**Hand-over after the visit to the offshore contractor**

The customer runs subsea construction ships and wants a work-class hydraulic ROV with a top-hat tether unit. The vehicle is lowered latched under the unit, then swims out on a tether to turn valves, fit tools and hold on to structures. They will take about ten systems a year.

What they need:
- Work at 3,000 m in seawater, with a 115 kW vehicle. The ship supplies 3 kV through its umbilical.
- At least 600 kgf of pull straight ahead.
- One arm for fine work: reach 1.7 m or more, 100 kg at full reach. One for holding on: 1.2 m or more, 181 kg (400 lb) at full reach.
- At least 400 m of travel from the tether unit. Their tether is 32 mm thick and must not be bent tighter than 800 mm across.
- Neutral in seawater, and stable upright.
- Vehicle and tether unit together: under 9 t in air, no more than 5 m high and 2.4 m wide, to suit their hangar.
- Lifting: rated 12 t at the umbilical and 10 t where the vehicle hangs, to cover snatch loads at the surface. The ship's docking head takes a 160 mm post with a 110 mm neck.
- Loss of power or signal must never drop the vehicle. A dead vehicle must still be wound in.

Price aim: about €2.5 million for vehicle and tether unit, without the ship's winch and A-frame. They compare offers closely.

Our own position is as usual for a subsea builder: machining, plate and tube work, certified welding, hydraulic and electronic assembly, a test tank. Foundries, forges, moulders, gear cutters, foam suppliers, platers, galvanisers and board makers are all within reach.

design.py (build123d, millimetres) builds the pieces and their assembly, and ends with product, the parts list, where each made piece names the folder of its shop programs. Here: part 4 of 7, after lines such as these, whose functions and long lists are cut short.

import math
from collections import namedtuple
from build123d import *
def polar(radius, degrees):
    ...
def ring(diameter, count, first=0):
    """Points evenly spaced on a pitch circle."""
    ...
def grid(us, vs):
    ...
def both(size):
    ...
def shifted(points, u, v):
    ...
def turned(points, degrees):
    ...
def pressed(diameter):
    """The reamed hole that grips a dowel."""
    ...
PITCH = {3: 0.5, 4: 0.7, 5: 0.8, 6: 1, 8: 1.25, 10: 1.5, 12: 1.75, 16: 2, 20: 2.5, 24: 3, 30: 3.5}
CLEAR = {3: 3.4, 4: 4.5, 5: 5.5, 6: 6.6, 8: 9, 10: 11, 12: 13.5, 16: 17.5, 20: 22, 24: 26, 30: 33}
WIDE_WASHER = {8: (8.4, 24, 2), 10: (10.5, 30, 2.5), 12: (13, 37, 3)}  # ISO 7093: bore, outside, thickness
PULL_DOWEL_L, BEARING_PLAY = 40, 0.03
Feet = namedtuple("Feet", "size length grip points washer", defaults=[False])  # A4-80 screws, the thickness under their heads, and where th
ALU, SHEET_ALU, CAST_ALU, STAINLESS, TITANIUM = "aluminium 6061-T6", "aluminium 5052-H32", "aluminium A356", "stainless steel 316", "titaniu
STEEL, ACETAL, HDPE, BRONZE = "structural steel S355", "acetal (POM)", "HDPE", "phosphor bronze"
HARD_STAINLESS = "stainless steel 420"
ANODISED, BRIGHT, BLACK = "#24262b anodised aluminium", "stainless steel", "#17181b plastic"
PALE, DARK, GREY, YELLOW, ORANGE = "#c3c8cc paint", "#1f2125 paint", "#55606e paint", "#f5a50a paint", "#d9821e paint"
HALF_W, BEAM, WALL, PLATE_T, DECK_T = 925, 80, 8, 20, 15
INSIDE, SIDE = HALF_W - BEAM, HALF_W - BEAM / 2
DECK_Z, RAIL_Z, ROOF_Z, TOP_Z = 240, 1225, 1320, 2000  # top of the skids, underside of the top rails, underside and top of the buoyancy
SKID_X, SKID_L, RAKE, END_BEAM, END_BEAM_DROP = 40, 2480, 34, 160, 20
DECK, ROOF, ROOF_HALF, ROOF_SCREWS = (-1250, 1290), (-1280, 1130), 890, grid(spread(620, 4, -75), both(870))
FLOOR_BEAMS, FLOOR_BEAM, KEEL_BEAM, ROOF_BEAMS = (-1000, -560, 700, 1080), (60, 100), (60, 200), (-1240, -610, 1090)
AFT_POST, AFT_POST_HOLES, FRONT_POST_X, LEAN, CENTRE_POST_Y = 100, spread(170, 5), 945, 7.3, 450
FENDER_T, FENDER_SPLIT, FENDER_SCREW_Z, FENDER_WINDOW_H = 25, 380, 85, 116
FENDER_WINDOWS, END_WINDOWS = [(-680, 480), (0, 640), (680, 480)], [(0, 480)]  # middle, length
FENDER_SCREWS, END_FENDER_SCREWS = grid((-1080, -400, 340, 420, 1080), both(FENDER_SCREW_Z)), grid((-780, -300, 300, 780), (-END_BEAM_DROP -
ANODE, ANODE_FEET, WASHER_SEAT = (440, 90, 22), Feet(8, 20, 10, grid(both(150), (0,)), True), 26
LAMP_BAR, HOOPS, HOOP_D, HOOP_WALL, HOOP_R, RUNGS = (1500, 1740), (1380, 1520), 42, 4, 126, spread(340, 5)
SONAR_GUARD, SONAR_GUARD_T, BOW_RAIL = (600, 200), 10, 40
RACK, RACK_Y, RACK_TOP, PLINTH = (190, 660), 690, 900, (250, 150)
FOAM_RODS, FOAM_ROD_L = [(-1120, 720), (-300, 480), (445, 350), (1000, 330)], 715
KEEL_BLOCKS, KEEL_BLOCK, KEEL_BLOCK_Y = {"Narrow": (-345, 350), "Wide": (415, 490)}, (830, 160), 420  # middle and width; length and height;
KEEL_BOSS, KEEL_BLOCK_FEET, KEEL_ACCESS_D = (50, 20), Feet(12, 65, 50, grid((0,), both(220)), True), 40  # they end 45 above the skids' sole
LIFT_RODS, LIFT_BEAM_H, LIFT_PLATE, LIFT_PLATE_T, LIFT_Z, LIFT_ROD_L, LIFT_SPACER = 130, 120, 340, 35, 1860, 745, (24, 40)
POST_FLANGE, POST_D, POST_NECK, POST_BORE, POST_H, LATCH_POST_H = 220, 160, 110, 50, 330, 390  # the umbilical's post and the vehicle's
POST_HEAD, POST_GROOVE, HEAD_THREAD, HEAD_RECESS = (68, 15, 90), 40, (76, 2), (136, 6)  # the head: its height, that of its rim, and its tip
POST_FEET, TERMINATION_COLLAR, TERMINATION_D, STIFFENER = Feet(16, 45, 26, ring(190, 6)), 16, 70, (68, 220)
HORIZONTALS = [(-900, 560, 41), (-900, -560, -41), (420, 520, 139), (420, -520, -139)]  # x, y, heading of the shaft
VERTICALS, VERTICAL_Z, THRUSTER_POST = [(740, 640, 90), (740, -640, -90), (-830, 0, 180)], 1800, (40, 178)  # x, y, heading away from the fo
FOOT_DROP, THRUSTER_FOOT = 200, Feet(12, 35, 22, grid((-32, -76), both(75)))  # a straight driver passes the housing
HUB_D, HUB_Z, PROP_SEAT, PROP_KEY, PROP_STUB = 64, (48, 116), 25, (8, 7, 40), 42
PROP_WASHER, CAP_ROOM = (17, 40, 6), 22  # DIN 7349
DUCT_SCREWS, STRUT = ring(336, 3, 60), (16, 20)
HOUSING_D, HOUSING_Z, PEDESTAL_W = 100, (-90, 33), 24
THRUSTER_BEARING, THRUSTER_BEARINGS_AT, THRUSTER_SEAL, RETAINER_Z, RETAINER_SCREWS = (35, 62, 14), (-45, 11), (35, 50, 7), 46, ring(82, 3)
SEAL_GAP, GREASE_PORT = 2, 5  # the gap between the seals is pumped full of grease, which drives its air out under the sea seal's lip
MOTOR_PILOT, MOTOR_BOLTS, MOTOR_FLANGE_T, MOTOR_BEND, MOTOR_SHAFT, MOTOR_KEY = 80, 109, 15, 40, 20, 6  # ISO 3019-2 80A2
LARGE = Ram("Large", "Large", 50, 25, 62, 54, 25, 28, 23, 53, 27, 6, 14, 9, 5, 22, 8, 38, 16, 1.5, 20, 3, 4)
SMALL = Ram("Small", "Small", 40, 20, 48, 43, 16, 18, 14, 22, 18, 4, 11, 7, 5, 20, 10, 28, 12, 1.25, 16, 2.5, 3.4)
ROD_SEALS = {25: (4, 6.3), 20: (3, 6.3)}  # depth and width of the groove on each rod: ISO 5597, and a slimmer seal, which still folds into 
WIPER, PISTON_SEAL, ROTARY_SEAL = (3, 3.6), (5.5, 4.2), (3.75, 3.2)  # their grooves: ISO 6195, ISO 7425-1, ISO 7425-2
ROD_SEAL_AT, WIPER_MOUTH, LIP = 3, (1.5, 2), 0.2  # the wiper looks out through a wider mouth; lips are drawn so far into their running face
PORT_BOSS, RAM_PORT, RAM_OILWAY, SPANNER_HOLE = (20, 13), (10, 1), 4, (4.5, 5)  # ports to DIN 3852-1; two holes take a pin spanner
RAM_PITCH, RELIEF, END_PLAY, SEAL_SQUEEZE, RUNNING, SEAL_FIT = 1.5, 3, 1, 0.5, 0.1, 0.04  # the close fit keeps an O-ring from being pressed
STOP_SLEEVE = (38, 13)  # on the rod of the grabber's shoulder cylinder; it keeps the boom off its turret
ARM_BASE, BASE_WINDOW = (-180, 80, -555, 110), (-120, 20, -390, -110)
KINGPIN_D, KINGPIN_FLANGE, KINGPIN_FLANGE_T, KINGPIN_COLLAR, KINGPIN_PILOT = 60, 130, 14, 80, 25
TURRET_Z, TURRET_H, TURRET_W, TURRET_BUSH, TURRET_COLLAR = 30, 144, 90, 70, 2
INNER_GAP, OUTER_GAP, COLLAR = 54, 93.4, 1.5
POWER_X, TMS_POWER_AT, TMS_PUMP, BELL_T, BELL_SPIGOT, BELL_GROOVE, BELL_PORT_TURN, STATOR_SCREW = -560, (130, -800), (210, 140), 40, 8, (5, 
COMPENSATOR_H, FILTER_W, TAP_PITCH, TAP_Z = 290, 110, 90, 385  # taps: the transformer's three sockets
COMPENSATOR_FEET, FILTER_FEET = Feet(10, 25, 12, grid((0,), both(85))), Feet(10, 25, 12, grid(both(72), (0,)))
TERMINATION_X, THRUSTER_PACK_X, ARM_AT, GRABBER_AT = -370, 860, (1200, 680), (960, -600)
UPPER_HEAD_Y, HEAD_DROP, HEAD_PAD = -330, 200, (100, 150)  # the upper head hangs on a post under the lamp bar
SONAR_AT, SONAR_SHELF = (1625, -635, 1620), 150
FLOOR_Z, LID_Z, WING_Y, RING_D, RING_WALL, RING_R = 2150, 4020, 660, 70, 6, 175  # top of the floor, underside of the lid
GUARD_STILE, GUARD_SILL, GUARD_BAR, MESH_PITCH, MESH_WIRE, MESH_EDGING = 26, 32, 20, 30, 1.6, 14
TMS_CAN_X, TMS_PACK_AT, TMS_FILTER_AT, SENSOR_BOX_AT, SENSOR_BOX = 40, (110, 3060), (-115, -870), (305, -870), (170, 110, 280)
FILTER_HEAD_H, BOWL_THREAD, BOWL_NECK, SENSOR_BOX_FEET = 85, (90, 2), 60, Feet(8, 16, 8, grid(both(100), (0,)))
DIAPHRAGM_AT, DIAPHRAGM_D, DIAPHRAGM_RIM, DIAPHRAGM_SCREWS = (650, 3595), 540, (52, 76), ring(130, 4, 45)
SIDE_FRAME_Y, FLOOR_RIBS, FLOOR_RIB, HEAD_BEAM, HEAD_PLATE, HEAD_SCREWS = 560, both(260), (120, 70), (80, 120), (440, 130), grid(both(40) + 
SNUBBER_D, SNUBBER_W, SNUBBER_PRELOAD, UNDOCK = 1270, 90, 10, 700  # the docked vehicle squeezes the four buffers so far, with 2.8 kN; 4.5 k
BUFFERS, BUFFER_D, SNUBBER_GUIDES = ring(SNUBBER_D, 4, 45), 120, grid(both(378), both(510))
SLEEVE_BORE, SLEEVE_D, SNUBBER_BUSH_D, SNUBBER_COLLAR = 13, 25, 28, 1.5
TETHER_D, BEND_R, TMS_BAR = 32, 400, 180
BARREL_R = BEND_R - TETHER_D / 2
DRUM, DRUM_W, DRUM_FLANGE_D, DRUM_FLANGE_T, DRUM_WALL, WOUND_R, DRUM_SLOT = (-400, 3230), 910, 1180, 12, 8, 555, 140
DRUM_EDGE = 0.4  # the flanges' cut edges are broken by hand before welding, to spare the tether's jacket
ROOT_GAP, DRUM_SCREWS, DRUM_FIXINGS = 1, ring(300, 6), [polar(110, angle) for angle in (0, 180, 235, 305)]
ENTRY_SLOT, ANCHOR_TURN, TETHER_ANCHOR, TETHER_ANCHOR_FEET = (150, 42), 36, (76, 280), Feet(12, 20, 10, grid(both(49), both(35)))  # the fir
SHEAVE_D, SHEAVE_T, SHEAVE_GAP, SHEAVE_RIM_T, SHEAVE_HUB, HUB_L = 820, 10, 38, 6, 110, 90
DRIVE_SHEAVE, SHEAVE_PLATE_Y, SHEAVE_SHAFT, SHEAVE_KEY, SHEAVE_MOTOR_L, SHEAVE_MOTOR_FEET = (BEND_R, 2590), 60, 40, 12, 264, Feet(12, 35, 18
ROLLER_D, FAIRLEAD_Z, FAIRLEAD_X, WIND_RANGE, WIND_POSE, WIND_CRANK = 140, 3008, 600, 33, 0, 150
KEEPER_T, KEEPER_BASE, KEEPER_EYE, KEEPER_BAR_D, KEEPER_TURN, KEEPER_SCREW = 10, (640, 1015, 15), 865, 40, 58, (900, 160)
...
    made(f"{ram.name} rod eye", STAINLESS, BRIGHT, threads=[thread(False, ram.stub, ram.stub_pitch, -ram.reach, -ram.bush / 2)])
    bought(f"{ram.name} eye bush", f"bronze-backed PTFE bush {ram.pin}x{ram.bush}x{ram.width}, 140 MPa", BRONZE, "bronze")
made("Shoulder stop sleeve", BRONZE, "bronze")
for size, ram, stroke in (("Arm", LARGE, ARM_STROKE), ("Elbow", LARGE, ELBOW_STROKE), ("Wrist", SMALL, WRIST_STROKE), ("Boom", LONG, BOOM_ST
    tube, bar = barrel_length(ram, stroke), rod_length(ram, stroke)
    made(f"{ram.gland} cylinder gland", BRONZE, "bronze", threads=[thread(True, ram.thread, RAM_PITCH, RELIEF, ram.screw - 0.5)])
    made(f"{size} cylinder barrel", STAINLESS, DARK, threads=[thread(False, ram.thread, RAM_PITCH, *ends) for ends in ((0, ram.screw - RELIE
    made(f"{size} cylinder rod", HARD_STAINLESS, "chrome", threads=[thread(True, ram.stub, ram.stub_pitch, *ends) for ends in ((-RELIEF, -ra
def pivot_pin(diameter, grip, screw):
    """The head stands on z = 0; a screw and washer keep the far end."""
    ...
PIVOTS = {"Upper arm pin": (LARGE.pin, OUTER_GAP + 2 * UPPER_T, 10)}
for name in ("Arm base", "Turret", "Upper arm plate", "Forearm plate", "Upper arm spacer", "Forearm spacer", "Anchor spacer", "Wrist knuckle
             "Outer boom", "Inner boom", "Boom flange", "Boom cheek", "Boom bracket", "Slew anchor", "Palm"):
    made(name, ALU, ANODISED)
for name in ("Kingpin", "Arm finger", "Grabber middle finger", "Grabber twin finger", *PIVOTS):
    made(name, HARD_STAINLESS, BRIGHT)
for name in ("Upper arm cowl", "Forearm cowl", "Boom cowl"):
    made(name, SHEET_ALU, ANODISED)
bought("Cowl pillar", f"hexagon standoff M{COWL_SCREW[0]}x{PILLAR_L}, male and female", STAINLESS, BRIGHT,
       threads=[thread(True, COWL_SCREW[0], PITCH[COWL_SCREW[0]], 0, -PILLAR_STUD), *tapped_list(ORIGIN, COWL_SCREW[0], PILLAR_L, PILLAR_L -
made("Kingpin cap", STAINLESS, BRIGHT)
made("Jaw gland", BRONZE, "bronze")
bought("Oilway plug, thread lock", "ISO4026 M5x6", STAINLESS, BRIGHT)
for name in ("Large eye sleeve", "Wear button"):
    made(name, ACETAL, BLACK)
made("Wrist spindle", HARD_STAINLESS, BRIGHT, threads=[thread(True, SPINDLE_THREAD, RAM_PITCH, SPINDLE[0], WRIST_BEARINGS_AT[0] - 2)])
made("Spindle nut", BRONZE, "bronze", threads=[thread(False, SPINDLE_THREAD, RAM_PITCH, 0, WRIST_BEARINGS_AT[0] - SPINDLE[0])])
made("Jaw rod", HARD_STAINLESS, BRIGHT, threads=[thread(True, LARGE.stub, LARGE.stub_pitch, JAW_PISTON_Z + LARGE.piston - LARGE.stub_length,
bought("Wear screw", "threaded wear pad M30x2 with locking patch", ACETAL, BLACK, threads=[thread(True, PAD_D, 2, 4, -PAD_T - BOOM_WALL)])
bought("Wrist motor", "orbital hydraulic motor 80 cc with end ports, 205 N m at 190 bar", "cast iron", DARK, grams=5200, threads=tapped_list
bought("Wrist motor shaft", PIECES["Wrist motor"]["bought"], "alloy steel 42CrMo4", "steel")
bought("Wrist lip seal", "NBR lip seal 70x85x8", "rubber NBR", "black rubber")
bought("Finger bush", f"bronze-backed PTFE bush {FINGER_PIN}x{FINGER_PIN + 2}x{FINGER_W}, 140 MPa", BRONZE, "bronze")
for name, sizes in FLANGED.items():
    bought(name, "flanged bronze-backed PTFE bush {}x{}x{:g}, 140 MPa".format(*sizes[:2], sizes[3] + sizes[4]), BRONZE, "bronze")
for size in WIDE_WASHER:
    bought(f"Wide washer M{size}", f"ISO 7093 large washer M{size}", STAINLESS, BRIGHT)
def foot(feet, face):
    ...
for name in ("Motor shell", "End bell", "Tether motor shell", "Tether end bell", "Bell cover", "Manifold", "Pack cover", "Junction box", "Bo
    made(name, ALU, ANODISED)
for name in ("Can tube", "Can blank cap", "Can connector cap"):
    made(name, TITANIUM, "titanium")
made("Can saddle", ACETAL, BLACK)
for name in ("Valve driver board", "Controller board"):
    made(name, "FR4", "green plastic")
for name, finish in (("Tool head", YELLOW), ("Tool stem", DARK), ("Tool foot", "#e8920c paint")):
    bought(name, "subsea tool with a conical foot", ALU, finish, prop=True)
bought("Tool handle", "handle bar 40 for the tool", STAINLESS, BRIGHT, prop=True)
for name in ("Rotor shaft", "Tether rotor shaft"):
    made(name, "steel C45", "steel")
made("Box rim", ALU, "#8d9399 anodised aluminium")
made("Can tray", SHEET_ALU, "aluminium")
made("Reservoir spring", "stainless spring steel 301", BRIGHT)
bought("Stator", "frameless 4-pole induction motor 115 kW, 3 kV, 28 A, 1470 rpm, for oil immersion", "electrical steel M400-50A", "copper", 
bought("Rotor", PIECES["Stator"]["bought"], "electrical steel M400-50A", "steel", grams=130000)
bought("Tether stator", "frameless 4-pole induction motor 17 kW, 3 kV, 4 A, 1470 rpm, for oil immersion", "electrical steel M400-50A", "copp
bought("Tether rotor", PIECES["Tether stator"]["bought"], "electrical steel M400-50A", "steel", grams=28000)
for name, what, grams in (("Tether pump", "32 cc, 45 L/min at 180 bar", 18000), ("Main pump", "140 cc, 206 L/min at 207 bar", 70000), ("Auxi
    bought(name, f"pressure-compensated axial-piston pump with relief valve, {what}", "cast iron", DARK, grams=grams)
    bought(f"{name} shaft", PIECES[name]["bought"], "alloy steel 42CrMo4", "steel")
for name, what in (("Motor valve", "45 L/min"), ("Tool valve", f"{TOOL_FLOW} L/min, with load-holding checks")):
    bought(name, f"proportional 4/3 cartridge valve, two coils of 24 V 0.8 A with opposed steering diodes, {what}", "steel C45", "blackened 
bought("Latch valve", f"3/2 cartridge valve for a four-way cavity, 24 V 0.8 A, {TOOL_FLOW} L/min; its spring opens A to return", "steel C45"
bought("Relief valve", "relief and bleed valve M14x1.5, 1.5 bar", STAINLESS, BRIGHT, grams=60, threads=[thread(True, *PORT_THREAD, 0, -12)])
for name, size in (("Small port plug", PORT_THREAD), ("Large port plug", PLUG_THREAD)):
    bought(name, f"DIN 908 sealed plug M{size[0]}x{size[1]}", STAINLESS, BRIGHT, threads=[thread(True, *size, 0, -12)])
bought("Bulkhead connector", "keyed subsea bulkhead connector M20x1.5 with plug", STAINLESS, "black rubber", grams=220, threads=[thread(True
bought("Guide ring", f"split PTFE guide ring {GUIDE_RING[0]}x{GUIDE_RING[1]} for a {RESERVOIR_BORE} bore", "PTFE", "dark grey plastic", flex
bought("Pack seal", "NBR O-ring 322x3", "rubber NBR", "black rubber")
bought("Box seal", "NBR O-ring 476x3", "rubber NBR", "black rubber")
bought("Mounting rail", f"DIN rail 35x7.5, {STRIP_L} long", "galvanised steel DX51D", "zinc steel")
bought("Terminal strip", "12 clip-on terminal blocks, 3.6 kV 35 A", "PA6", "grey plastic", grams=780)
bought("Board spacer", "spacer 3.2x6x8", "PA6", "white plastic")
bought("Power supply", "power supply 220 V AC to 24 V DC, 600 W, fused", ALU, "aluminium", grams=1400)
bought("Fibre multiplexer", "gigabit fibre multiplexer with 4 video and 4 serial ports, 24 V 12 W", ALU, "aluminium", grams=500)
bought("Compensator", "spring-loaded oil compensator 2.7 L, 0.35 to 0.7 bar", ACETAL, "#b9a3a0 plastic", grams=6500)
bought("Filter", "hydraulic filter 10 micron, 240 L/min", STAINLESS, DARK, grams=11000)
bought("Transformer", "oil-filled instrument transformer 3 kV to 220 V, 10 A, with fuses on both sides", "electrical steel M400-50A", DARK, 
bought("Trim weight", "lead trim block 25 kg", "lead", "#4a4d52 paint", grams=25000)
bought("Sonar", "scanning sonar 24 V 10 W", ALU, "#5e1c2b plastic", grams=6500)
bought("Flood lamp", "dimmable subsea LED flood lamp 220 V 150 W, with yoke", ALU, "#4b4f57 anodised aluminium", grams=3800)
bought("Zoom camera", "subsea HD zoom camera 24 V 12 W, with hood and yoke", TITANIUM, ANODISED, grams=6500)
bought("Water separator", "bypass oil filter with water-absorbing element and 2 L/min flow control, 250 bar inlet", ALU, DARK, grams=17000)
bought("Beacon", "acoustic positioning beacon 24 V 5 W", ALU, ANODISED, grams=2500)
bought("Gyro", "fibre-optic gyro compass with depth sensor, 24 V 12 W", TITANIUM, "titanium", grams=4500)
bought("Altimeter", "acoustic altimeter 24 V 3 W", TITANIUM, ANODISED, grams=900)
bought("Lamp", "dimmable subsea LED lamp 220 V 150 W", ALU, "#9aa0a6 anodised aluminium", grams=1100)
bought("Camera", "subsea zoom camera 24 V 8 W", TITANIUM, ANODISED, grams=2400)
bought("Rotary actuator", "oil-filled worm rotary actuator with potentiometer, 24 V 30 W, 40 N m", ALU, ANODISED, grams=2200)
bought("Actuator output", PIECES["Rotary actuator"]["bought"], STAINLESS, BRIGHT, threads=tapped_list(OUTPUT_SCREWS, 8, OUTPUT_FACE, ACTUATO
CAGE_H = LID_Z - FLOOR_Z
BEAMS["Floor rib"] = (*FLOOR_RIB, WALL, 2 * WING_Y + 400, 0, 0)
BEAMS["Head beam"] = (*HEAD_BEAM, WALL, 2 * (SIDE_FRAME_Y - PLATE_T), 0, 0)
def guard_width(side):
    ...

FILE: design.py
def make_motor_compensator():
    """Two dishes clamp the diaphragm between their rims."""
    rim, (back, front) = DIAPHRAGM_D / 2, DIAPHRAGM_RIM
    with BuildPart() as unit:
        spin([(0, 0), (90, 0), (90, 22), (rim - 45, 22), (rim - 32, back), (rim, back), (rim, front), (rim - 32, front), (rim - 55, front + 30), (80, front + 30), (70, front + 50), (0, front + 50)])
        prism([Pos(*point) * hexagon(16) for point in ring(DIAPHRAGM_D - 30, 16)], "z", front, front + 7)
        holes(DIAPHRAGM_SCREWS, 10, "z", 0, 18)
    return unit.part


def make_filter_head():
    with BuildPart() as unit:
        prism(plate(FILTER_W, FILTER_W, 15), "z", 0, FILTER_HEAD_H)
        holes(ORIGIN, BOWL_THREAD[0], "z", BOWL_NECK, FILTER_HEAD_H)
        foot(FILTER_FEET, plate(174, 60, 10))
    return unit.part


def make_filter_bowl():
    with BuildPart() as bowl:
        spin([(0, BOWL_NECK + 2), (BOWL_THREAD[0] / 2, BOWL_NECK + 2), (BOWL_THREAD[0] / 2, FILTER_HEAD_H), (52, FILTER_HEAD_H), (52, 265), (37, 280), (12, 280), (12, 295), (0, 295)])
    return bowl.part


def make_sensor_box():
    length, width, height = SENSOR_BOX
    with BuildPart() as unit:
        prism(plate(length, width, 10), "z", 0, height)
        prism(rect(*both(length / 2 - 10), 40, height - 10, 10), "y", width / 2, width / 2 + 8)
        foot(SENSOR_BOX_FEET, plate(length + 54, 60, 8))
    return unit.part


SNUBBER_Z = TOP_Z + PLATE_T
BUFFER_H, SLEEVE_L = FLOOR_Z - PLATE_T - SNUBBER_Z, FLOOR_Z + SNUBBER_COLLAR + SNUBBER_PRELOAD - SNUBBER_Z


def make_snubber_ring():
    """It lies on the vehicle's foam, clear of the through-rods at any heading, and spreads the buffers' load."""
    with BuildPart() as snubber:
        sleeve(SNUBBER_D - SNUBBER_W, SNUBBER_D + SNUBBER_W, 0, PLATE_T)
        holes(SNUBBER_GUIDES, 12, "z", 0, PLATE_T)
    return snubber.part


def make_snubber_sleeve(): return make_ring(SLEEVE_BORE, SLEEVE_D, SLEEVE_L)


def make_buffer():
    with BuildPart() as rubber:
        spin([(0, -18), (8, -18), (8, 0), (BUFFER_D / 2, 0), (BUFFER_D / 4, BUFFER_H), (0, BUFFER_H)])
    return rubber.part


# ================================================================ Tether unit: drum and sheaves, about z
def drum_disc(slotted=False):
    """Closed from the barrel to the rim, where the tether bears on it. The holes inside the barrel let the zinc and the sea in and out."""
    with BuildPart() as flange:
        prism(disc(DRUM_FLANGE_D), "z", 0, DRUM_FLANGE_T)
        holes(ring(540, 6, 30), 130, "z", 0, DRUM_FLANGE_T)
        holes(ORIGIN, 240.5, "z", 0, DRUM_FLANGE_T)
        if slotted:
            prism(plate(*ENTRY_SLOT, 16, (0, BARREL_R + ENTRY_SLOT[1] / 2)), "z", 0, DRUM_FLANGE_T, CUT)
        chamfer(flange.faces().filter_by(Plane.XY).edges(), DRUM_EDGE)
    return flange.part


def make_drum_flange():
    """On the winch drive's side."""
    with BuildPart() as flange:
        add(drum_disc())
        holes(DRUM_SCREWS, 12, "z", 0, DRUM_FLANGE_T)
    return flange.part


def make_drum_entry_flange():
    """On the slip ring's side. The slot ends at the middle of the second layer, so that this bears on the plate."""
    with BuildPart() as flange:
        add(drum_disc(slotted=True))
        holes(turned(shifted(TETHER_ANCHOR_FEET.points, BEND_R, 0), ANCHOR_TURN), 12, "z", 0, DRUM_FLANGE_T)
    return flange.part


def make_tether_anchor():
    """The tether enters at +y; the cores leave at -y, in a hose full of oil."""
    diameter, length = TETHER_ANCHOR
    with BuildPart() as pot:
        round_bar(diameter, "y", *both(length / 2), (0, diameter / 2))
        foot(TETHER_ANCHOR_FEET, plate(122, 96, 10))
    return pot.part


def make_drum_barrel():
    with BuildPart() as barrel:
        sleeve(2 * (BARREL_R - DRUM_WALL), 2 * BARREL_R, 0, DRUM_W)
        prism(rect(-ROOT_GAP, 0, -BEND_R, 0), "z", 0, DRUM_W, CUT)
    return barrel.part


def make_sheave_rim(): return make_ring(2 * (BARREL_R - SHEAVE_RIM_T), 2 * BARREL_R, SHEAVE_GAP)


def make_tether_cable():
    return make_ring(2 * BARREL_R, 2 * WOUND_R, DRUM_W)


DRUM_FACE, HUB_FLANGE_T = DRUM_W / 2 + DRUM_FLANGE_T, 16
DRUM_ROOM = SIDE_FRAME_Y - DRUM_FACE


def make_winch_drive_hub():
    """z = 0 on the drum's flange."""
    with BuildPart() as hub:
        round_bar(340, "z", 0, HUB_FLANGE_T)
        holes(DRUM_SCREWS, CLEAR[12], "z", 0, HUB_FLANGE_T)
        round_bar(240, "z", -200, 0)
        holes(ORIGIN, 180.1, "z", -150, HUB_FLANGE_T)
    return hub.part


def make_winch_drive():
    with BuildPart() as case:
        spin([(0, -150), (90, -150), (90, DRUM_ROOM - 30), (128, DRUM_ROOM - 30), (128, DRUM_ROOM), (DRUM_SLOT / 2 - 0.5, DRUM_ROOM), (DRUM_SLOT / 2 - 0.5, DRUM_ROOM + 110), (55, DRUM_ROOM + 110), (55, DRUM_ROOM + 254), (49, DRUM_ROOM + 260), (0, DRUM_ROOM + 260)])
        holes(DRUM_FIXINGS, 16, "z", DRUM_ROOM - 30, DRUM_ROOM)
    return case.part


def make_drum_axle():
    """Hollow, for the tether's cores and fibres."""
    with BuildPart() as axle:
        spin([(20, -12), (120, -12), (120, 0), (126, 0), (126, HUB_FLANGE_T), (52, HUB_FLANGE_T), (52, DRUM_ROOM - 48), (45, DRUM_ROOM - 48), (45, DRUM_ROOM - 1), (44, DRUM_ROOM), (20, DRUM_ROOM)])
    return axle.part


def make_drum_bearing():
    with BuildPart() as housing:
        spin([(60, DRUM_ROOM - 48), (95, DRUM_ROOM - 48), (95, DRUM_ROOM - 30), (128, DRUM_ROOM - 30), (128, DRUM_ROOM), (60, DRUM_ROOM)])
        holes(DRUM_FIXINGS, 16, "z", DRUM_ROOM - 30, DRUM_ROOM)
    return housing.part


def make_drum_bearing_inner_ring():
    return make_ring(89.96, 119.94, 46)


def make_slip_ring():
    with BuildPart() as case:
        spin([(19.5, 0), (90, 0), (90, 255), (85, 260), (0, 260), (0, 100), (19.5, 100)])
        foot(SLIP_RING_FEET, two_bolt(150, 220, 20))
        holes(ORIGIN, 39, "z", 0, 100)
    return case.part


SLIP_RING_FEET = Feet(16, 60, 12, grid((0,), both(110)))


def make_slip_ring_rotor():
    with BuildPart() as rotor:
        spin([(0, -PLATE_T - 40), (20.02, -PLATE_T - 40), (20.02, -PLATE_T + 2), (19.45, -PLATE_T + 2), (19.45, 100), (0, 100)])
    return rotor.part


def make_sheave_flange():
    with BuildPart() as flange:
        prism(disc(SHEAVE_D), "z", 0, SHEAVE_T)
        holes(ring(440, 6), 110, "z", 0, SHEAVE_T)
        holes(ORIGIN, SHEAVE_HUB + 0.4, "z", 0, SHEAVE_T)
    return flange.part


make_drive_sheave_flange, make_drive_sheave_rim = make_sheave_flange, make_sheave_rim


def sheave_hub(bore):
    spin([(bore / 2 + 0.5, -HUB_L / 2), (SHEAVE_HUB / 2, -HUB_L / 2), (SHEAVE_HUB / 2, HUB_L / 2), (bore / 2 + 0.5, HUB_L / 2), (bore / 2, HUB_L / 2 - 0.5), (bore / 2, 0.5 - HUB_L / 2)])


def make_idler_hub():
    with BuildPart() as hub:
        sheave_hub(TURRET_BUSH)
    return hub.part


def make_drive_hub():
    with BuildPart() as hub:
        sheave_hub(SHEAVE_SHAFT)
        keyed(SHEAVE_SHAFT, SHEAVE_KEY, 3.3, *both(HUB_L / 2), CUT)
    return hub.part


SHEAVE_SHAFT_END = -SHEAVE_PLATE_Y - PLATE_T - HUB_L / 2


def make_sheave_motor():
    with BuildPart() as motor:
        foot(SHEAVE_MOTOR_FEET, plate(146, 146, 16))
        spin([(0, -PLATE_T), (62.45, -PLATE_T), (62.45, 0), (62, 0), (62, 90), (68, 90), (68, SHEAVE_MOTOR_L - 5), (63, SHEAVE_MOTOR_L), (0, SHEAVE_MOTOR_L)])
        holes(ORIGIN, 55.1, "z", -PLATE_T, 60)
    return motor.part


def make_sheave_motor_shaft():
    shoulder = SHEAVE_SHAFT_END + HUB_L
    with BuildPart() as shaft:
        round_bar(55, "z", shoulder, 60)
        round_bar(SHEAVE_SHAFT - 0.02, "z", SHEAVE_SHAFT_END + 1, shoulder)
        prism(rect(0, SHEAVE_SHAFT / 2 + 3, *both(SHEAVE_KEY / 2 - 0.01)), "z", SHEAVE_SHAFT_END + 8, shoulder - 5)
        holes(ORIGIN, 16, "z", SHEAVE_SHAFT_END, SHEAVE_SHAFT_END + 30)
    return shaft.part


ROLLER_SQUEEZE = 3
ROLLER = (ROLLER_SQUEEZE - (TETHER_D + ROLLER_D) / 2, DRIVE_SHEAVE[1])


def make_sheave_pedestal():
    with BuildPart() as pedestal:
        prism(belt([(160, FLOOR_Z, 0), (680, FLOOR_Z, 0), (*DRIVE_SHEAVE, 120), (*ROLLER, 40), (130, 2380, -60)]), "z", 0, PLATE_T)
        holes([DRIVE_SHEAVE], 125.4, "z", 0, PLATE_T)
        prism(rect(290, 520, FLOOR_Z + 80, 2400, 50), "z", 0, PLATE_T, CUT)
        fixing_holes("Sheave pedestal", PLATE_T + 1)
    return pedestal.part


def make_pinch_roller_stud():
    with BuildPart() as stud:
        spin([(0, -18), (10, -18), (10, 0), (20, 0), (20, SHEAVE_PLATE_Y - 17.2), (12.5, SHEAVE_PLATE_Y - 17.2), (12.5, SHEAVE_PLATE_Y + 17.2), (20, SHEAVE_PLATE_Y + 17.2), (20, SHEAVE_PLATE_Y + 25), (0, SHEAVE_PLATE_Y + 25)])
    return stud.part


def make_pinch_roller():
    with BuildPart() as roller:
        sleeve(25.06, ROLLER_D, SHEAVE_PLATE_Y - 17, SHEAVE_PLATE_Y + 17)
    return roller.part


# ---- The level wind is a sheave that rocks about the line on which the tether leaves it
def make_level_wind_hub():
    """x is the rocking axis; the crank hangs down."""
    half, length = WIND_HUB_W / 2, WIND_HUB[1] - WIND_HUB[0]
    with BuildPart() as hub:
        prism(outline([(half, 50), (-half, 50), (-half, -50), (-28, -WIND_CRANK - 28, 22), (28, -WIND_CRANK - 28, 22), (half, -50)]), "x", *both(length / 2))
        prism([rect(*both(INNER_GAP / 2), -300, -90, 11), *[rect(s * TURRET_W / 2, s * 120, -300, -60, 11) for s in both(1)]], "y", -half, half, CUT)
        holes(ORIGIN, TURRET_BUSH, "x", *both(length / 2))
        holes([(0, -WIND_CRANK)], pressed(LARGE.pin), "x", *both(length / 2))
        holes([(0, -WIND_MAGNET[2])], WIND_MAGNET[0] + 0.1, "x", TURRET_W / 2 - WIND_MAGNET[1], length / 2)
        for side in both(half):
            tapped(shifted(WIND_SCREWS, -WIND_MIDDLE, 0), 10, "y", side, side - math.copysign(17, side))
    return hub.part

def make_level_wind_cheek():
    with BuildPart() as cheek:
        prism(belt([(WIND_HUB[0] + 6, -50, 6), (WIND_HUB[1] - 6, -50, 6), (WIND_HUB[1] - 30, 130, 30), (FAIRLEAD_X, BEND_R, 70), (WIND_HUB[0] - 60, 70, -60)]), "z", 0, PLATE_T)
        holes([(FAIRLEAD_X, BEND_R)], KINGPIN_D + 0.3, "z", 0, PLATE_T)
        holes(WIND_SCREWS, CLEAR[10], "z", 0, PLATE_T)
        holes([KEEPER_SCREW], 10, "z", 0, PLATE_T)
    return cheek.part


KEEPER_AT = shifted([polar((SHEAVE_D + KEEPER_BAR_D) / 2 + 10, KEEPER_TURN)], FAIRLEAD_X, BEND_R)[0]
KEEPER_GAP = WIND_HUB_W + 2 * PLATE_T


def make_keeper_plate():
    """Two of them carry the bar that keeps a slack tether in the sheave. The notch passes the rear post; the level wind is lifted out by the eye."""
    (aft, fore, base), x, (left, right) = KEEPER_BASE, KEEPER_AT[0], (WIND_POSTS[0] - 10, WIND_POSTS[0] + PLATE_T + 8)
    with BuildPart() as keeper:
        prism(belt([(aft + 10, base + 10, 10), (fore - 10, base + 10, 10), (x, KEEPER_EYE, 55)]), "z", *both(KEEPER_T / 2))
        prism(rect(left, right, 0, 100, 10), "z", *both(KEEPER_T), CUT)
        prism([disc(diameter, (x, level)) for level, diameter in (*KEEPER_HOLES, (KEEPER_EYE, 50))], "z", *both(KEEPER_T), CUT)
        holes([*WIND_SCREWS[1::2], KEEPER_SCREW, KEEPER_AT], CLEAR[10], "z", *both(KEEPER_T))
    return keeper.part


def make_keeper_bar():
    with BuildPart() as bar:
        round_bar(KEEPER_BAR_D, "z", *both(KEEPER_GAP / 2))
        for end in both(KEEPER_GAP / 2):
            tapped(ORIGIN, 10, "z", end, end - math.copysign(20, end))
    return bar.part


PIVOTS["Sheave pin"] = (KINGPIN_D, WIND_HUB_W + 2 * PLATE_T + PLATE_FLOAT, 16)
PIVOTS["Level wind pin"] = (KINGPIN_D, WIND_HUB[1] - WIND_HUB[0] + 2 * (WIND_PLAY + PLATE_T) + WELD_FLOAT + PLATE_FLOAT, 16)


def make_sheave_pin(): return pivot_pin(*PIVOTS["Sheave pin"])
def make_level_wind_pin(): return pivot_pin(*PIVOTS["Level wind pin"])


def wind_post(*reach):
    """Drawn in y and z."""
    foot_z, (root, tip) = FLOOR_Z + PLATE_T, WIND_POST_W
    prism(belt([(-root / 2, foot_z, 0), (root / 2, foot_z, 0), *reach, (0, FAIRLEAD_Z, tip / 2)]), "z", 0, PLATE_T)
    holes([(0, FAIRLEAD_Z)], KINGPIN_D + 0.3, "z", 0, PLATE_T)
    for level, diameter in ((2320, 150), (2500, 110), (2660, 80)):
        holes([(0, level)], diameter, "z", 0, PLATE_T)


def make_front_wind_post():
    with BuildPart() as post:
        wind_post()
        holes(shifted(SENSOR_FEET.points, 0, FAIRLEAD_Z), CLEAR[SENSOR_FEET.size], "z", 0, PLATE_T)
    return post.part


def make_rear_wind_post():
    with BuildPart() as post:
        wind_post((WIND_ANCHOR_Y + 55, FAIRLEAD_Z - WIND_CRANK - 30, 45), (WIND_ANCHOR_Y + 55, FAIRLEAD_Z - WIND_CRANK + 30, 45))
        fixing_holes("Rear wind post", PLATE_T + 1)
    return post.part


def make_wind_foot():
    with BuildPart() as sole:
        foot(WIND_FOOT, rect(WIND_POSTS[0], WIND_POSTS[1] + 35, *both(210), 3))
    return sole.part


def make_wind_web():
    """Two of them close the posts to a box."""
    with BuildPart() as web:
        prism(rect(WIND_POSTS[0] + PLATE_T, WIND_POSTS[1], 0, WIND_WEB[0]), "z", *both(WIND_WEB[1] / 2))
    return web.part


def make_wind_brace():
    """The rear post leans on its beam."""
    (beam_w, leg, thick), front = WIND_BRACE, WIND_POSTS[0]
    half = [(front, SIDE_FRAME_Y, 80), (WIND_BRACE_ROOT, SIDE_FRAME_Y, 0), (WIND_BRACE_ROOT, SIDE_FRAME_Y - leg, 20), (front - beam_w, SIDE_FRAME_Y - leg, 80)]
    with BuildPart() as brace:
        prism(outline(half + [(x, -y, radius) for x, y, radius in half[::-1]]), "z", 0, thick)
    return brace.part


def make_wind_sensor():
    """z = 0 on the front post; it reads the angle of the magnet in the hub's crank."""
    inner, outer, thick, half = WIND_SENSOR
    with BuildPart() as case:
        sleeve(2 * inner, 2 * outer, -thick, 0)
        prism(outline([(0, 0), polar(2 * outer, 270 - half), polar(2 * outer, 270 + half)]), "z", -thick, 0, KEEP)
        holes(SENSOR_FEET.points, SENSOR_FEET.size, "z", -14, 0)
    return case.part


def make_wind_magnet():
    with BuildPart() as magnet:
        round_bar(WIND_MAGNET[0], "z", -WIND_MAGNET[1], 0)
    return magnet.part


# ================================================================ Tether unit: latch, drawn for the port side
DOG_STUD_Z = DOG[2] / 2


def make_latch_dog():
    """The post's cone meets the bevel, and pushes the dog back against its spring. The lip stands inside the head's rim, so that a hanging vehicle can't be let go."""
    (width, length, height), (lip, thick, rise) = DOG, DOG_LIP
    with BuildPart() as dog:
        prism(outline([(0, height), (0, height - 10), (22, 0), (length, 0), (length, height)]), "x", *both(width / 2))
        prism(rect(0, thick, height, height + rise), "x", *both(lip / 2))
        tapped([(0, DOG_STUD_Z)], 16, "y", length, length - 24)
    return dog.part


def make_latch_guide():
    half, height = DOG[0] / 2 + 0.15, DOG[2] + 0.2
    with BuildPart() as guide:
        prism(plate(180, 76), "z", 0, DOG_GUIDE_FEET.grip)
        prism(rect(-half, half, -50, 50), "z", 0, height, CUT)
        holes(DOG_GUIDE_FEET.points, CLEAR[12], "z", 0, DOG_GUIDE_FEET.grip)
    return guide.part


def make_latch_cylinder():
    with BuildPart() as case:
        prism(plate(56, LATCH_RAM_H, 6, (0, LATCH_RAM_H / 2)), "y", 0, 150)
        foot(LATCH_RAM_FEET, rect(-54, 54, 5, 145, 8))
        holes([(0, DOG_STUD_Z)], 20.1, "y", 0, 90 + DOG_STROKE)
    return case.part


def make_latch_rod():
    tail = DOG_Y + DOG[1] - LATCH_RAM_Y
    with BuildPart() as rod:
        round_bar(20, "y", tail, 90, (0, DOG_STUD_Z))
        round_bar(16, "y", tail - 20, tail, (0, DOG_STUD_Z))
    return rod.part


def bellmouth_profile():
    """The inside has the drum's radius; z runs down from the floor. The wall thickens toward the neck, which feeds it as it freezes."""
    first, last = FLARE
    leg = BARREL_R * math.tan(math.radians(last - first) / 2) + BELL_RIM
    knee = Vector(THROAT / 2, 0) + Vector(*polar(leg - BELL_RIM + 1, 90 - first))
    lip = knee + Vector(*polar(leg, 90 - last))
    rim, back = (point + Vector(*polar(BELL_RIM, -last)) for point in (lip, knee + Vector(*polar(BELL_RIM, 90 - last))))
    return [(THROAT / 2, 0), (knee.X, knee.Y, BARREL_R), (lip.X, lip.Y, 6), (rim.X, rim.Y, 6), (back.X, back.Y, 330), (BELL_NECK / 2, 0)]


def make_bellmouth():
    with BuildPart() as mouth:
        spin(bellmouth_profile())
        tapped(BELLMOUTH_SCREWS, 10, "z", 0, 28)
    return mouth.part


for name in ("Cage floor", "Port floor wing", "Starboard floor wing", "Lower ring", "Floor rib", "Latch beam"):
    made(name, STEEL, "#2b2f36 paint")
for name in ("Cage lid", "Lid wing", "Upper ring", "Cage post", "Post plug", "Head beam", "Head plate", "Port side frame", "Starboard side frame", "Sheave pedestal", "Wind brace", "Drum flange", "Drum entry flange", "Drum barrel", "Drum axle"):
    made(name, STEEL, GREY)
PIECES["Upper ring"]["folder"] = PIECES["Lower ring"]["folder"]
for name in ("Front wind post", "Rear wind post", "Wind foot", "Wind web", "Drive hub", "Drive sheave flange", "Drive sheave rim"):
    made(name, STEEL, DARK)
for name in ("Shelf", "Shelf knee"):
    made(name, STEEL, "#8c96a3 paint")
for name, side in (("Narrow", 1), ("Wide", 2)):
    made(f"{name} guard", STAINLESS, "#66717f paint")
    bought(f"{name} mesh", f"welded wire mesh {MESH_PITCH}x{MESH_PITCH}x{MESH_WIRE}, cut and edged for a {guard_width(side)}x{CAGE_H} panel", STAINLESS, "#66717f paint")
for name in ("Sheave flange", "Idler hub", "Level wind cheek"):
    made(name, ALU, DARK)
for name in ("Keeper plate", "Keeper bar"):
    made(name, ALU, "#b4bec8 paint")
for name in ("Sheave pin", "Level wind pin", "Latch dog"):
    made(name, STAINLESS, BRIGHT)
made("Sheave rim", SHEET_ALU, DARK)
made("Level wind hub", ALU, ANODISED)
made("Latch guide", BRONZE, "bronze")
made("Bellmouth", CAST_ALU, DARK)
made("Power unit shield", SHEET_ALU, ORANGE)
made("Lid cover", ALU, "#e8962a paint")
made("Snubber ring", ALU, DARK)
made("Snubber sleeve", STAINLESS, BRIGHT)
bought("Buffer", "conical rubber buffer 120x120 with stud M16, 40 Shore A", "rubber NR", "black rubber", threads=[thread(True, 16, PITCH[16], 0, -18)])
bought("Tether cable", "tether cable 32 mm, 500 m of line with three 3 kV motor cores, a 3 kV instrument pair, earth and 12 fibres", "rubber CR", "#2d333b plastic", grams=500000)
bought("Winch drive", "hydraulic winch motor with planetary gearbox, holding brake and encoder, 3000 N m", "cast iron", DARK, grams=48000, threads=tapped_list(DRUM_FIXINGS, 16, DRUM_ROOM, DRUM_ROOM - 30))
bought("Winch drive hub", PIECES["Winch drive"]["bought"], "cast iron", DARK, grams=42000)
bought("Drum bearing", "flanged ball bearing unit, 90 bore", STAINLESS, BRIGHT, threads=tapped_list(DRUM_FIXINGS, 16, DRUM_ROOM, DRUM_ROOM - 30))
bought("Drum bearing inner ring", PIECES["Drum bearing"]["bought"], STAINLESS, BRIGHT)
bought("Slip ring", "oil-filled slip ring, six passes of 3 kV 35 A, with fibre rotary joint", STAINLESS, BRIGHT, grams=22000)
bought("Slip ring rotor", PIECES["Slip ring"]["bought"], STAINLESS, BRIGHT)
bought("Sheave motor", "orbital hydraulic motor 500 cc with encoder, 1220 N m at 180 bar", "cast iron", DARK, grams=24000)
bought("Sheave motor shaft", PIECES["Sheave motor"]["bought"], "alloy steel 42CrMo4", "steel", threads=tapped_list(ORIGIN, 16, SHEAVE_SHAFT_END + 1, SHEAVE_SHAFT_END + 30))
bought("Pinch roller stud", "polyurethane pressure roller 140x34 on stud M20", STAINLESS, BRIGHT, threads=[thread(True, 20, PITCH[20], 0, -18)])
bought("Pinch roller", PIECES["Pinch roller stud"]["bought"], "TPU", "#b5362a plastic")
bought("Latch cylinder", "spring-extended hydraulic cylinder 32/20, stroke 30, with position switch", STAINLESS, BRIGHT, grams=3200)
bought("Latch rod", PIECES["Latch cylinder"]["bought"], STAINLESS, "chrome", threads=[thread(True, 16, PITCH[16], *[(0, DOG_Y + DOG[1] - LATCH_RAM_Y - d, DOG_STUD_Z) for d in (0, 20)])])
bought("Wind sensor", "potted magnetic arc position sensor, 80 deg, 24 V, analogue output, for 3000 m", "epoxy resin", BLACK, grams=250, threads=tapped_list(SENSOR_FEET.points, SENSOR_FEET.size, 0, -14))
bought("Wind magnet", "disc magnet 12x6, epoxy-coated", "neodymium", BLACK, grams=5)
bought("Tether anchor", "potted strength termination for a 32 mm tether with oil-filled splice chamber, 3.3 kV and 12 fibres, 2 t", STAINLESS, BRIGHT, grams=6000)
bought("Motor compensator", "diaphragm oil compensator 12 L in a polyethylene shell", HDPE, "#d9b81c plastic", grams=19000, threads=tapped_list(DIAPHRAGM_SCREWS, 10, 0, 18))
bought("Filter head", "hydraulic pressure filter 10 micron, 60 L/min, 250 bar", STAINLESS, BRIGHT, grams=4000, threads=[thread(False, *BOWL_THREAD, BOWL_NECK, FILTER_HEAD_H)])
bought("Filter bowl", PIECES["Filter head"]["bought"], STAINLESS, "#6e2238 paint", grams=3500, threads=[thread(True, *BOWL_THREAD, BOWL_NECK + 2, FILTER_HEAD_H)])
bought("Sensor box", "oil-filled distribution box for ten lamps, cameras and sensors, 250 V", ALU, "#aab0c0 paint", grams=7000)


# ================================================================ Putting it together
PLACES, BODIES = {}, {"frame": []}
JOINS, JOINTS, LOOPS, DRIVES, SPRINGS, CABLES, TOOLS = ([] for _ in range(7))
X, Y, Z = Vector(1, 0, 0), Vector(0, 1, 0), Vector(0, 0, 1)
HERE = Location()


def at(x=0, y=0, z=0, up=Z, along=None):
    """A place whose z axis points along up, and whose x axis along along."""
    return Location(Plane((x, y, z), x_dir=along or (Y if abs(up.X) > 0.9 else X), z_dir=up))


def on(points, axis, level, up):
    """Places at the points of a sketch, on the face at that level."""
    return [at(*{"x": (level, u, v), "y": (u, level, v), "z": (u, v, level)}[axis], up) for u, v in points]


def listed(vector):
    return [round(v, 7) + 0.0 for v in vector]


def spot(frame, x=0, y=0, z=0):
    return listed((frame * Pos(x, y, z)).position)


def heading(frame, way):
    return listed((frame * Pos(way)).position - frame.position)


class Unit:
    """Copies that are put together on the bench, in a frame of their own. A way is given in the axes of the piece."""

    def __init__(self, frame=HERE, body="frame"):
        self.frame, self.body, self.steps = frame, body, []

    def name(self, piece, place, body=None):
        PLACES.setdefault(piece, []).append(self.frame * place)
        BODIES.setdefault(body or self.body, []).append(copy := f"{piece}-{len(PLACES[piece])}")
        return copy

    def step(self, names, place, way, travel):
        self.steps.append({"put": names, "from": heading(self.frame * place, way), "travel": travel} if self.steps else {"put": names})

    def put(self, piece, place=HERE, way=Z, travel=60, body=None, join=None, to=()):
        copy = self.name(piece, place, body)
        self.step([copy], place, way, travel)
        JOINS.extend([copy, other, join] for other in ([to] if isinstance(to, str) else to))
        return copy

    def weld(self, piece, place, way, *to):
        """MIG fillets; here the way is given in the unit's axes."""
        return self.put(piece, place, Vector(heading(place.inverse(), way)), 40, join="weld", to=to)

    def each(self, piece, places, **how):
        return [self.put(piece, place, **how) for place in places]

    def pair(self, pieces, place, bodies, way=Z, travel=60):
        """The fixed and the moving part of a bought unit."""
        names = [self.name(piece, place, body) for piece, body in zip(pieces, bodies)]
        self.step(names, place, way, travel)
        return names

    def fixing(self, copy, place, diameter):
        """Asks for a hole in that copy's piece, under the place."""
        piece, number = copy.rsplit("-", 1)
        local = PLACES[piece][int(number) - 1].inverse() * self.frame * place
        FIXINGS.setdefault(piece, set()).add((diameter, tuple(round(v, 3) + 0.0 for v in local.position), tuple(heading(local, -Z))))

    def screws(self, size, length, places, body=None, into=None, grip=0, through=None, washer=False, travel=None):
        piece = f"{'Washer screw' if washer else 'Screw'} M{size}x{length}, thread lock"
        if washer:
            bought(piece, f"socket cap screw M{size}x{length} with captive large washer", STAINLESS, BRIGHT, threads=[thread(True, size, PITCH[size], 0, -length)])
        else:
            bought(piece, f"ISO4762 M{size}x{length}", STAINLESS, BRIGHT)
        for place in places:
            if into:
                self.fixing(into, place * Pos(0, 0, -grip), size)
            if through:
                self.fixing(through, place, CLEAR[size])
        return self.each(piece, places, travel=travel or length + size + 3, body=body)

    def bolt_down(self, frame, feet, into, reach=None):
        """Screws the feet of what stands on the frame's z = 0 to a copy. reach: how far the screws first come in sideways, past what lies above them."""
        self.screws(feet.size, feet.length, [self.frame.inverse() * frame * p for p in on(feet.points, "z", feet.grip, Z)], into=into, grip=feet.grip, washer=feet.washer, travel=reach and feet.length + 2)
        for point, step in zip(feet.points, self.steps[-len(feet.points):]) if reach else ():
            step["path"] = [listed(Vector(step.pop("from")) * step.pop("travel")), heading(frame, Vector(*map(math.copysign, reach, point)))]

    def fit(self, piece, place, feet, into, way=Z, travel=40):
        copy = self.put(piece, place, way, travel)
        self.bolt_down(self.frame * place, feet, into)
        return copy

    def rods(self, size, length, places):
        bought(piece := f"Tie rod M{size}x{length}", f"ROD M{size}x{length}", STAINLESS, BRIGHT)
        return self.each(piece, places, travel=length)

    def nuts(self, size, places, travel=40):
        bought(piece := f"Nut M{size}, thread lock", f"ISO4032 M{size}", STAINLESS, BRIGHT)
        return self.each(piece, places, travel=travel)

    def o_ring(self, bore, cord, place, way=Z, travel=40, body=None, to=(), hard=False):
        """A ring that seals the pumps' pressure is hard."""
        piece = f"O-ring {bore:g}x{cord:g}"
        bought(piece, f"NBR O-ring {bore:g}x{cord:g}, 90 Shore A" if hard else f"ORING {bore:g}x{cord:g}", "rubber NBR", "black rubber")
        return self.put(piece, place, way, travel, body, "press", to)

    def seal(self, kind, size, place, way=Z, travel=40, body=None, to=()):
        """A seal for a face of that diameter which slides or turns."""
        depth, width = {"Rod seal": ROD_SEALS.get(size), "Wiper": WIPER, "Piston seal": PISTON_SEAL, "Rotary seal": ROTARY_SEAL}[kind]
        groove = size + (-2 if kind == "Piston seal" else 2) * depth
        bought(piece := f"{kind} {size}", f"polyurethane {kind.lower()} {size}x{groove:g}x{width:g}" + ", 400 bar" * (kind != "Wiper"), "TPU", "#2c5fa8 plastic")
        return self.put(piece, place, way, travel, body, "press", to)

    def rod_seals(self, rod, face, seal_at, gland):
        """The wiper and rod seal of a gland whose outer face looks to +z."""
        self.seal("Rod seal", rod, at(z=seal_at, up=-Z), to=gland)
        self.seal("Wiper", rod, at(z=face - WIPER_MOUTH[1] - WIPER[1]), to=gland)

    def dowel(self, diameter, length, place, to, body=None):
        piece = f"Dowel pin {diameter}x{length}"
        bought(piece, f"ISO2338 {diameter}x{length}", HARD_STAINLESS, BRIGHT)
        return self.put(piece, place, -Z, length + 2, body, "press", to)

    def pull_dowel(self, place, to):
        bought("Pull dowel", f"ISO 8735 hardened dowel pin {SMALL.pin}x{PULL_DOWEL_L} with inner thread M8 and air flat", HARD_STAINLESS, BRIGHT)
        return self.put("Pull dowel", place, -Z, PULL_DOWEL_L + 2, None, "press", to)

    def take(self, unit, label, way=Z, travel=100):
        self.steps.append({"group": label, "steps": unit.steps})
        self.steps.append({"put": ["@" + label], "from": heading(unit.frame, way), "travel": travel} if len(self.steps) > 1 else {"put": ["@" + label]})


def joint(name, kind, parent, child, frame, axis, span=None, **more):
    JOINTS.append({"name": name, "type": kind, "on": parent, "moves": child, "at": spot(frame), "axis": heading(frame, axis), **({"range": list(span)} if span else {}), **more})


def drive(name, by, rated, peak, speed, **more):
    DRIVES.append({"joint": name, "by": list(by), "rated": rated, "peak": peak, "speed": speed, **more})


def within(unit, frame, body):
    """Goes on with a unit's steps in another frame and body."""
    other = Unit(frame, body)
    other.steps = unit.steps
    return other


def seat(races, housing, shaft):
    for outer, inner in races:
        JOINS.extend([[outer, housing, "press"], [inner, shaft, "press"]])


def bearing(size, bore, outside, width, kind="ball"):
    for part in ("outer", "inner"):
        bought(f"Bearing {size} {part} ring", f"{kind} bearing {size}, {bore}x{outside}x{width}", "bearing steel 100Cr6", "steel")
    return f"Bearing {size} outer ring", f"Bearing {size} inner ring"


def copies(piece, shape):
    return [place * shape for place in PLACES[piece]]


def beam_at(x, y, z, along=Y, up=Z):
    return at(x, y, z, up, along)


def skirt():
    """The four outer faces of the skid frame: x runs along each, z points out of it."""
    starboard = at(SKID_X, -HALF_W, DECK_Z / 2, -Y)
    bow = at(SKID_X + SKID_L / 2, 0, DECK_Z / 2, Vector(*polar(1, RAKE)[:1], 0, -polar(1, RAKE)[1]), Y)
    about = Pos(SKID_X, 0, 0) * Rot(0, 0, 180) * Pos(-SKID_X, 0, 0)
    return [starboard, about * starboard], [bow, about * bow]


def frame_weldment():
    """Gives the unit, and its members by name."""
    unit, (sides, ends), behind, m = Unit(), skirt(), Rot(-90, 0, 0) * Pos(0, BEAM / 2, 0), {}
    under_deck, under_roof, height = DECK_Z - DECK_T, ROOF_Z - DECK_T, (DECK_Z + RAIL_Z) / 2
    skids = m["skids"] = [unit.put("Skid", sides[0] * behind), unit.put("Skid", sides[1] * behind)]
    m["ends"] = [unit.weld("End beam", end * Pos(0, -END_BEAM_DROP, 0) * behind, Z, *skids) for end in ends]
    floor = [unit.weld("Floor beam", beam_at(x, 0, under_deck - FLOOR_BEAM[1] / 2), Z, *skids) for x in FLOOR_BEAMS]
    floor += [unit.weld("Keel beam", beam_at(x, 0, under_deck - KEEL_BEAM[1] / 2), Z, *skids) for x in both(LIFT_RODS)]
    unit.weld("Bow rail", beam_at(DECK[1] + 2 + BOW_RAIL / 2, 0, DECK_Z - BOW_RAIL / 2), Z, *skids)
    deck = m["deck"] = unit.weld("Deck", at(z=under_deck), Z, *floor)
    m["racks"] = [unit.weld("Rack", at(0, s * (RACK_Y + PLATE_T / 2) + PLATE_T / 2, 0, -Y), Z, deck) for s in both(1)]
    middle = (ARM_BASE[2] + ARM_BASE[3]) / 2
    m["plinths"] = [unit.weld("Arm plinth", beam_at(x + (ARM_BASE[0] + ARM_BASE[1]) / 2, y + s * middle, DECK_Z + PLINTH[1] / 2, Y * s, Z * s), Z, deck) for (x, y), s in ((ARM_AT, 1), (GRABBER_AT, -1))]
    centre = {x: [unit.weld("Centre post", beam_at(x, y, DECK_Z + BEAMS["Centre post"][3] / 2, Z, X), Z, deck) for y in both(CENTRE_POST_Y)] for x in both(LIFT_RODS)}
    lean, rails, plates = Vector(polar(1, LEAN)[1], 0, polar(1, LEAN)[0]), [], []
    for s, skid in zip(both(1), skids):
        aft = unit.weld("Aft post", beam_at(ROOF[0] + AFT_POST / 2, s * SIDE, height, Z, X), Z, skid)
        front = unit.weld("Front post", beam_at(FRONT_POST_X + (height - DECK_Z) * lean.X / lean.Z, s * SIDE, height, lean, lean.cross(Y)), Z, skid)
        rails.append(unit.weld("Top rail", beam_at(sum(ROOF) / 2, s * SIDE, RAIL_Z + BEAM / 2, X * s), Z, aft, front))
        plates.append(unit.weld("Front plate", at(0, s * (HALF_W + PLATE_T / 2) + PLATE_T / 2, 0, -Y), Y * s, front, rails[-1]))
    m["roof beams"] = [unit.weld("Roof beam", beam_at(x, 0, RAIL_Z + BEAM / 2), Z, *rails) for x in ROOF_BEAMS]
    m["lift beams"] = [unit.weld("Lift beam", beam_at(x, 0, under_roof - LIFT_BEAM_H / 2), Z, *rails, *centre[x]) for x in both(LIFT_RODS)]
    m["rails"] = rails
    bar = m["lamp bar"] = unit.weld("Lamp bar", beam_at(LAMP_BAR[0], 0, LAMP_BAR[1]), X, *plates)
    unit.weld("Sonar guard", at(LAMP_BAR[0] + BEAM / 2, 0, LAMP_BAR[1] - 20 + SONAR_GUARD[1] / 2, X), X, bar)
    bar_x, under_bar = LAMP_BAR[0], LAMP_BAR[1] - BEAM / 2
    drop = unit.weld("Camera post", beam_at(bar_x, UPPER_HEAD_Y, under_bar - BEAMS["Camera post"][3] / 2, Z, X), -Z, bar)
    m["camera pad"] = unit.weld("Camera pad", at(bar_x, UPPER_HEAD_Y, under_bar - HEAD_DROP), -Z, drop)
    m["sonar shelf"] = unit.weld("Sonar shelf", at(*SONAR_AT), -Z, unit.weld("Sonar hanger", at(bar_x + BEAM / 2, *SONAR_AT[1:], X), X, bar))
    hoops = [unit.weld("Bow hoop", at(x, 0, LAMP_BAR[1] + BEAM / 2, X), Z, *plates) for x in HOOPS]
    for y in RUNGS:
        unit.weld("Hoop rung", at(sum(HOOPS) / 2, y, TOP_Z - HOOP_D / 2), Z, *hoops)
    return unit, m

def roof_weldment(m):
    unit = Unit()
    roof = m["roof"] = unit.put("Roof", at(z=ROOF_Z - DECK_T))
    m["posts"] = [unit.weld("Thruster post", at(x, y, ROOF_Z) * Rot(0, 0, angle) * Pos(-FOOT_DROP - THRUSTER_POST[0] / 2, 0, 0), Z, roof) for x, y, angle in VERTICALS]
    backs = [at(x, y, ROOF_Z) * Rot(0, 0, angle) * at(-FOOT_DROP - THRUSTER_POST[0], 0, 0, Y, -X) for x, y, angle in VERTICALS]
    gussets = [unit.weld("Thruster gusset", back, Z, roof, post) for back, post in zip(backs, m["posts"])]
    JOINS.append([*gussets[:2], "weld"])
    return unit


def fenders(unit, m):
    sides, ends = skirt()
    for face, member in zip(sides + ends, m["skids"] + m["ends"]):
        there, side = within(unit, face, "frame"), face in sides
        for piece in ("Long fender", "Short fender") if side else ("End fender",):
            there.put(piece, travel=30)
        there.bolt_down(face, Feet(8, 20, FENDER_SEAT, FENDER_SCREWS if side else END_FENDER_SCREWS, True), member)
        for u, _ in FENDER_WINDOWS if side else END_WINDOWS:
            forward = side and spot(face, u)[0] > FENDER_SPLIT
            there.fit("Trim plate" if forward else "Anode", at(u, 0 if side else -END_BEAM_DROP), ANODE_FEET, member)


def buoyancy(unit, m):
    for side, s in (("Port", 1), ("Starboard", -1)):
        unit.put(f"{side} buoyancy block", travel=TOP_Z - ROOF_Z)
        points = [(x, s * y) for x, y in FOAM_RODS]
        for place in on(points, "z", ROOF_Z, Z):
            unit.fixing(m["roof"], place, 12)
        unit.rods(12, FOAM_ROD_L, on(points, "z", ROOF_Z - DECK_T + FOAM_ROD_L, Z))
        unit.each("Wide washer M12", on(points, "z", TOP_Z, Z), travel=30)
        unit.nuts(12, on(points, "z", TOP_Z + WIDE_WASHER[12][2], Z))
        for name, x, along in [(name, x, X) for name, (x, _) in KEEL_BLOCKS.items()] + [("Narrow", 2 * POWER_X - KEEL_BLOCKS["Narrow"][0], -X)]:
            place = at(x, s * KEEL_BLOCK_Y, DECK_Z - DECK_T, -Z, along)
            unit.put(f"{name} keel block", place, travel=DECK_Z)
            feet = KEEL_BLOCK_FEET
            unit.screws(feet.size, feet.length, [place * p for p in on(feet.points, "z", feet.grip, Z)], into=m["deck"], grip=feet.grip, washer=True, travel=DECK_Z)


def lift_point(unit, m):
    points, under = grid(both(LIFT_RODS), both(LIFT_RODS)), ROOF_Z - DECK_T - LIFT_BEAM_H
    for x, y in points:
        member = m["lift beams"][x > 0]
        for copy, place in ((m["roof"], at(x, y, ROOF_Z)), (member, at(x, y, ROOF_Z - DECK_T)), (member, at(x, y, under, -Z))):
            unit.fixing(copy, place, CLEAR[20])
    unit.each("Lift spacer", on(points, "z", ROOF_Z, Z))
    unit.put("Lift plate", at(z=LIFT_Z - LIFT_PLATE_T))
    unit.rods(20, LIFT_ROD_L, on(points, "z", (under - PLATE_T + LIFT_Z + LIFT_ROD_L) / 2, Z))
    unit.each("Lift pad", on(grid(both(LIFT_RODS), (0,)), "z", under, -Z), travel=320)
    unit.nuts(20, on(points, "z", under - PLATE_T, -Z) + on(points, "z", LIFT_Z, Z), 320)
    top = Unit(at(z=LIFT_Z))
    stem = top.put("Latch post")
    top.put("Latch head", at(z=HEAD_Z), travel=POST_HEAD[0], join="weld", to=stem)
    top.put("Bend stiffener", at(z=LATCH_POST_H), travel=80, join="glue", to=stem)
    terminate(unit, top, stem, "vehicle post", None)


def terminate(unit, top, stem, label, into):
    top.put("Post flange", way=-Z, travel=POST_FEET.grip + 5, join="weld", to=stem)
    top.put("Cable termination", way=-Z, travel=POST_H + 5, join="glue", to=stem)
    unit.take(top, label, Z, 40)
    unit.bolt_down(top.frame, POST_FEET, into)


def thruster(label, frame):
    body, (back, face) = f"{label} propeller", HOUSING_Z
    unit, rotor, cover = Unit(frame), Unit(frame, body), Unit(frame)
    housing, shaft = unit.put("Thruster housing"), rotor.put("Thruster shaft")
    races = [rotor.pair(bearing(6007, *THRUSTER_BEARING), at(z=z), ("frame", body), way, 140) for z, way in zip(THRUSTER_BEARINGS_AT, (-Z, Z))]
    unit.take(rotor, f"{label} shaft", Z, 120)
    seat(races[:1], housing, shaft)
    JOINS.append([races[1][1], shaft, "press"])
    retainer = cover.put("Seal retainer")
    cover.put("Oil seal", at(z=GREASE_Z - SEAL_GAP / 2, up=-Z), -Z, 20, join="press", to=retainer)
    cover.put("Sea seal", at(z=GREASE_Z + SEAL_GAP / 2), Z, 20, join="press", to=retainer)
    cover.o_ring(*RETAINER_SEAL[:2], at(z=RETAINER_SEAL[2]), -Z)
    unit.take(cover, f"{label} seals", Z, 130)
    unit.put("Oilway plug, thread lock", at(0, HOUSING_D / 2 - 0.5, GREASE_Z, Y), travel=10)
    unit.screws(6, 25, on(RETAINER_SCREWS, "z", RETAINER_Z, Z))
    unit.put("Key 8x7x40", at(PROP_SEAT / 2 - 4, 0, KEY_Z), X, 15, body)
    for piece, z in (("Propeller", 0), ("Propeller washer", HUB_Z[1])):
        unit.put(piece, at(z=z), Z, 110, body)
    within(unit, frame, body).nuts(16, [at(z=HUB_Z[1] + PROP_WASHER[2])])
    unit.put("Propeller cap", at(z=HUB_Z[1]), Z, 40, body)
    unit.put("Duct", travel=130)
    for point, length in zip(DUCT_SCREWS, (40, 110, 40)):
        unit.screws(8, length, [at(*point, 20 - length, -Z)])
    unit.o_ring(MOTOR_PILOT, 2, at(z=back + 0.6), -Z, 20)
    motor = unit.pair(("Thruster motor", "Thruster motor shaft"), at(z=back), ("frame", body), -Z, 50)
    unit.screws(10, 35, on(grid((0,), both(MOTOR_BOLTS / 2)), "z", back - MOTOR_FLANGE_T, -Z))
    joint(label, "hinge", "frame", body, frame * Pos(0, 0, THRUSTER_BEARINGS_AT[1]), Z)
    drive(label, motor, 80, 90, 9000)
    return unit


THRUSTERS = {}


def thrusters(unit, m):
    level = ROOF_Z - DECK_T - FOOT_DROP
    for name, (x, y, angle) in zip(("port aft", "starboard aft", "port fore", "starboard fore"), HORIZONTALS):
        THRUSTERS[f"{name} thruster"] = at(x, y, level, Vector(polar(1, angle)), -Z)
    for name, (x, y, angle) in zip(("port", "starboard", "aft"), VERTICALS):
        THRUSTERS[f"{name} vertical thruster"] = at(x, y, VERTICAL_Z) * Rot(0, 0, angle)
    for (label, frame), seat_on in zip(THRUSTERS.items(), [m["roof"]] * len(HORIZONTALS) + m["posts"]):
        unit.take(thruster(label, frame), label, *((X, 15) if seat_on == m["roof"] else (Z, 300)))
        unit.bolt_down(frame * at(-FOOT_DROP, 0, 0, X, Z), THRUSTER_FOOT, seat_on)


def cylinder(label, size, ram, stroke, cap, eye, axis, holder, bodies=None, stop=False):
    """Builds a cylinder between two pins on the bench; stop: a sleeve ends its way in. Gives the unit, its barrel and its piston."""
    cap, eye, axis = Vector(cap), Vector(eye), Vector(axis)
    length, frame = (eye - cap).length, at(*cap, (eye - cap).normalized(), axis.cross(eye - cap).normalized())
    shell, slider = bodies or (f"{label} barrel", f"{label} rod")
    mouth, tube = ram.lug + ram.flange, barrel_length(ram, stroke)
    shoulder, seal = length - ram.reach - rod_length(ram, stroke), ram.bore - 2 * seal_depth(ram)
    unit, inner, end = Unit(frame, shell), Unit(frame, slider), Unit(frame, shell)
    gland = inner.put(f"{ram.gland} cylinder gland", at(z=mouth + tube, up=-Z), body=shell)
    inner.o_ring(seal, ram.cord, at(z=mouth + tube - ram.screw - ram.land / 2), -Z, body=shell, hard=True)
    within(inner, frame, shell).rod_seals(ram.rod, mouth + tube + ram.collar, mouth + tube - ROD_SEAL_AT, gland)
    rod, lost = inner.put(f"{size} cylinder rod", at(z=shoulder), travel=stroke + 120), STOP_SLEEVE[1] if stop else 0
    if stop:
        inner.put("Shoulder stop sleeve", at(z=length - ram.reach - lost), join="press", to=rod)
    piston = inner.put(f"{ram.name} piston", at(z=shoulder - ram.piston), -Z)
    inner.seal("Piston seal", ram.bore, at(z=shoulder - ram.piston / 2), -Z)
    head = inner.put(f"{ram.name} rod eye", at(z=length))
    inner.put(f"{ram.name} eye bush", at(0, -ram.width / 2, length, Y), join="press", to=head)
    plug = end.put(f"{ram.name} cylinder cap")
    end.o_ring(seal, ram.cord, at(z=mouth + ram.screw + ram.land / 2), hard=True)
    end.put(f"{ram.name} eye bush", at(0, -ram.width / 2, 0, Y), join="press", to=plug)
    barrel = unit.put(f"{size} cylinder barrel", at(z=mouth))
    for z in port_levels(ram, stroke):
        unit.put(f"{ram.name} port boss", at(z=mouth + z), X, 20, join="weld", to=barrel)
    RAM_PORTS[label] = [(shell, frame * at(ram.outside / 2 + PORT_BOSS[1], 0, mouth + z, X)) for z in port_levels(ram, stroke)]
    unit.take(end, f"{label} cap", -Z, 40)
    unit.take(inner, f"{label} piston and rod", Z, tube)
    if not bodies:
        out = length - shut_length(ram, stroke)
        joint(f"{label} cylinder swing", "hinge", holder, shell, frame, Y, (-25, 25))
        joint(f"{label} cylinder stroke", "slide", shell, slider, frame * Pos(0, 0, mouth + tube), Z, (lost - out - END_PLAY, stroke - out + END_PLAY))
    return unit, barrel, piston


LINKAGES, RAM_PORTS = {}, {}
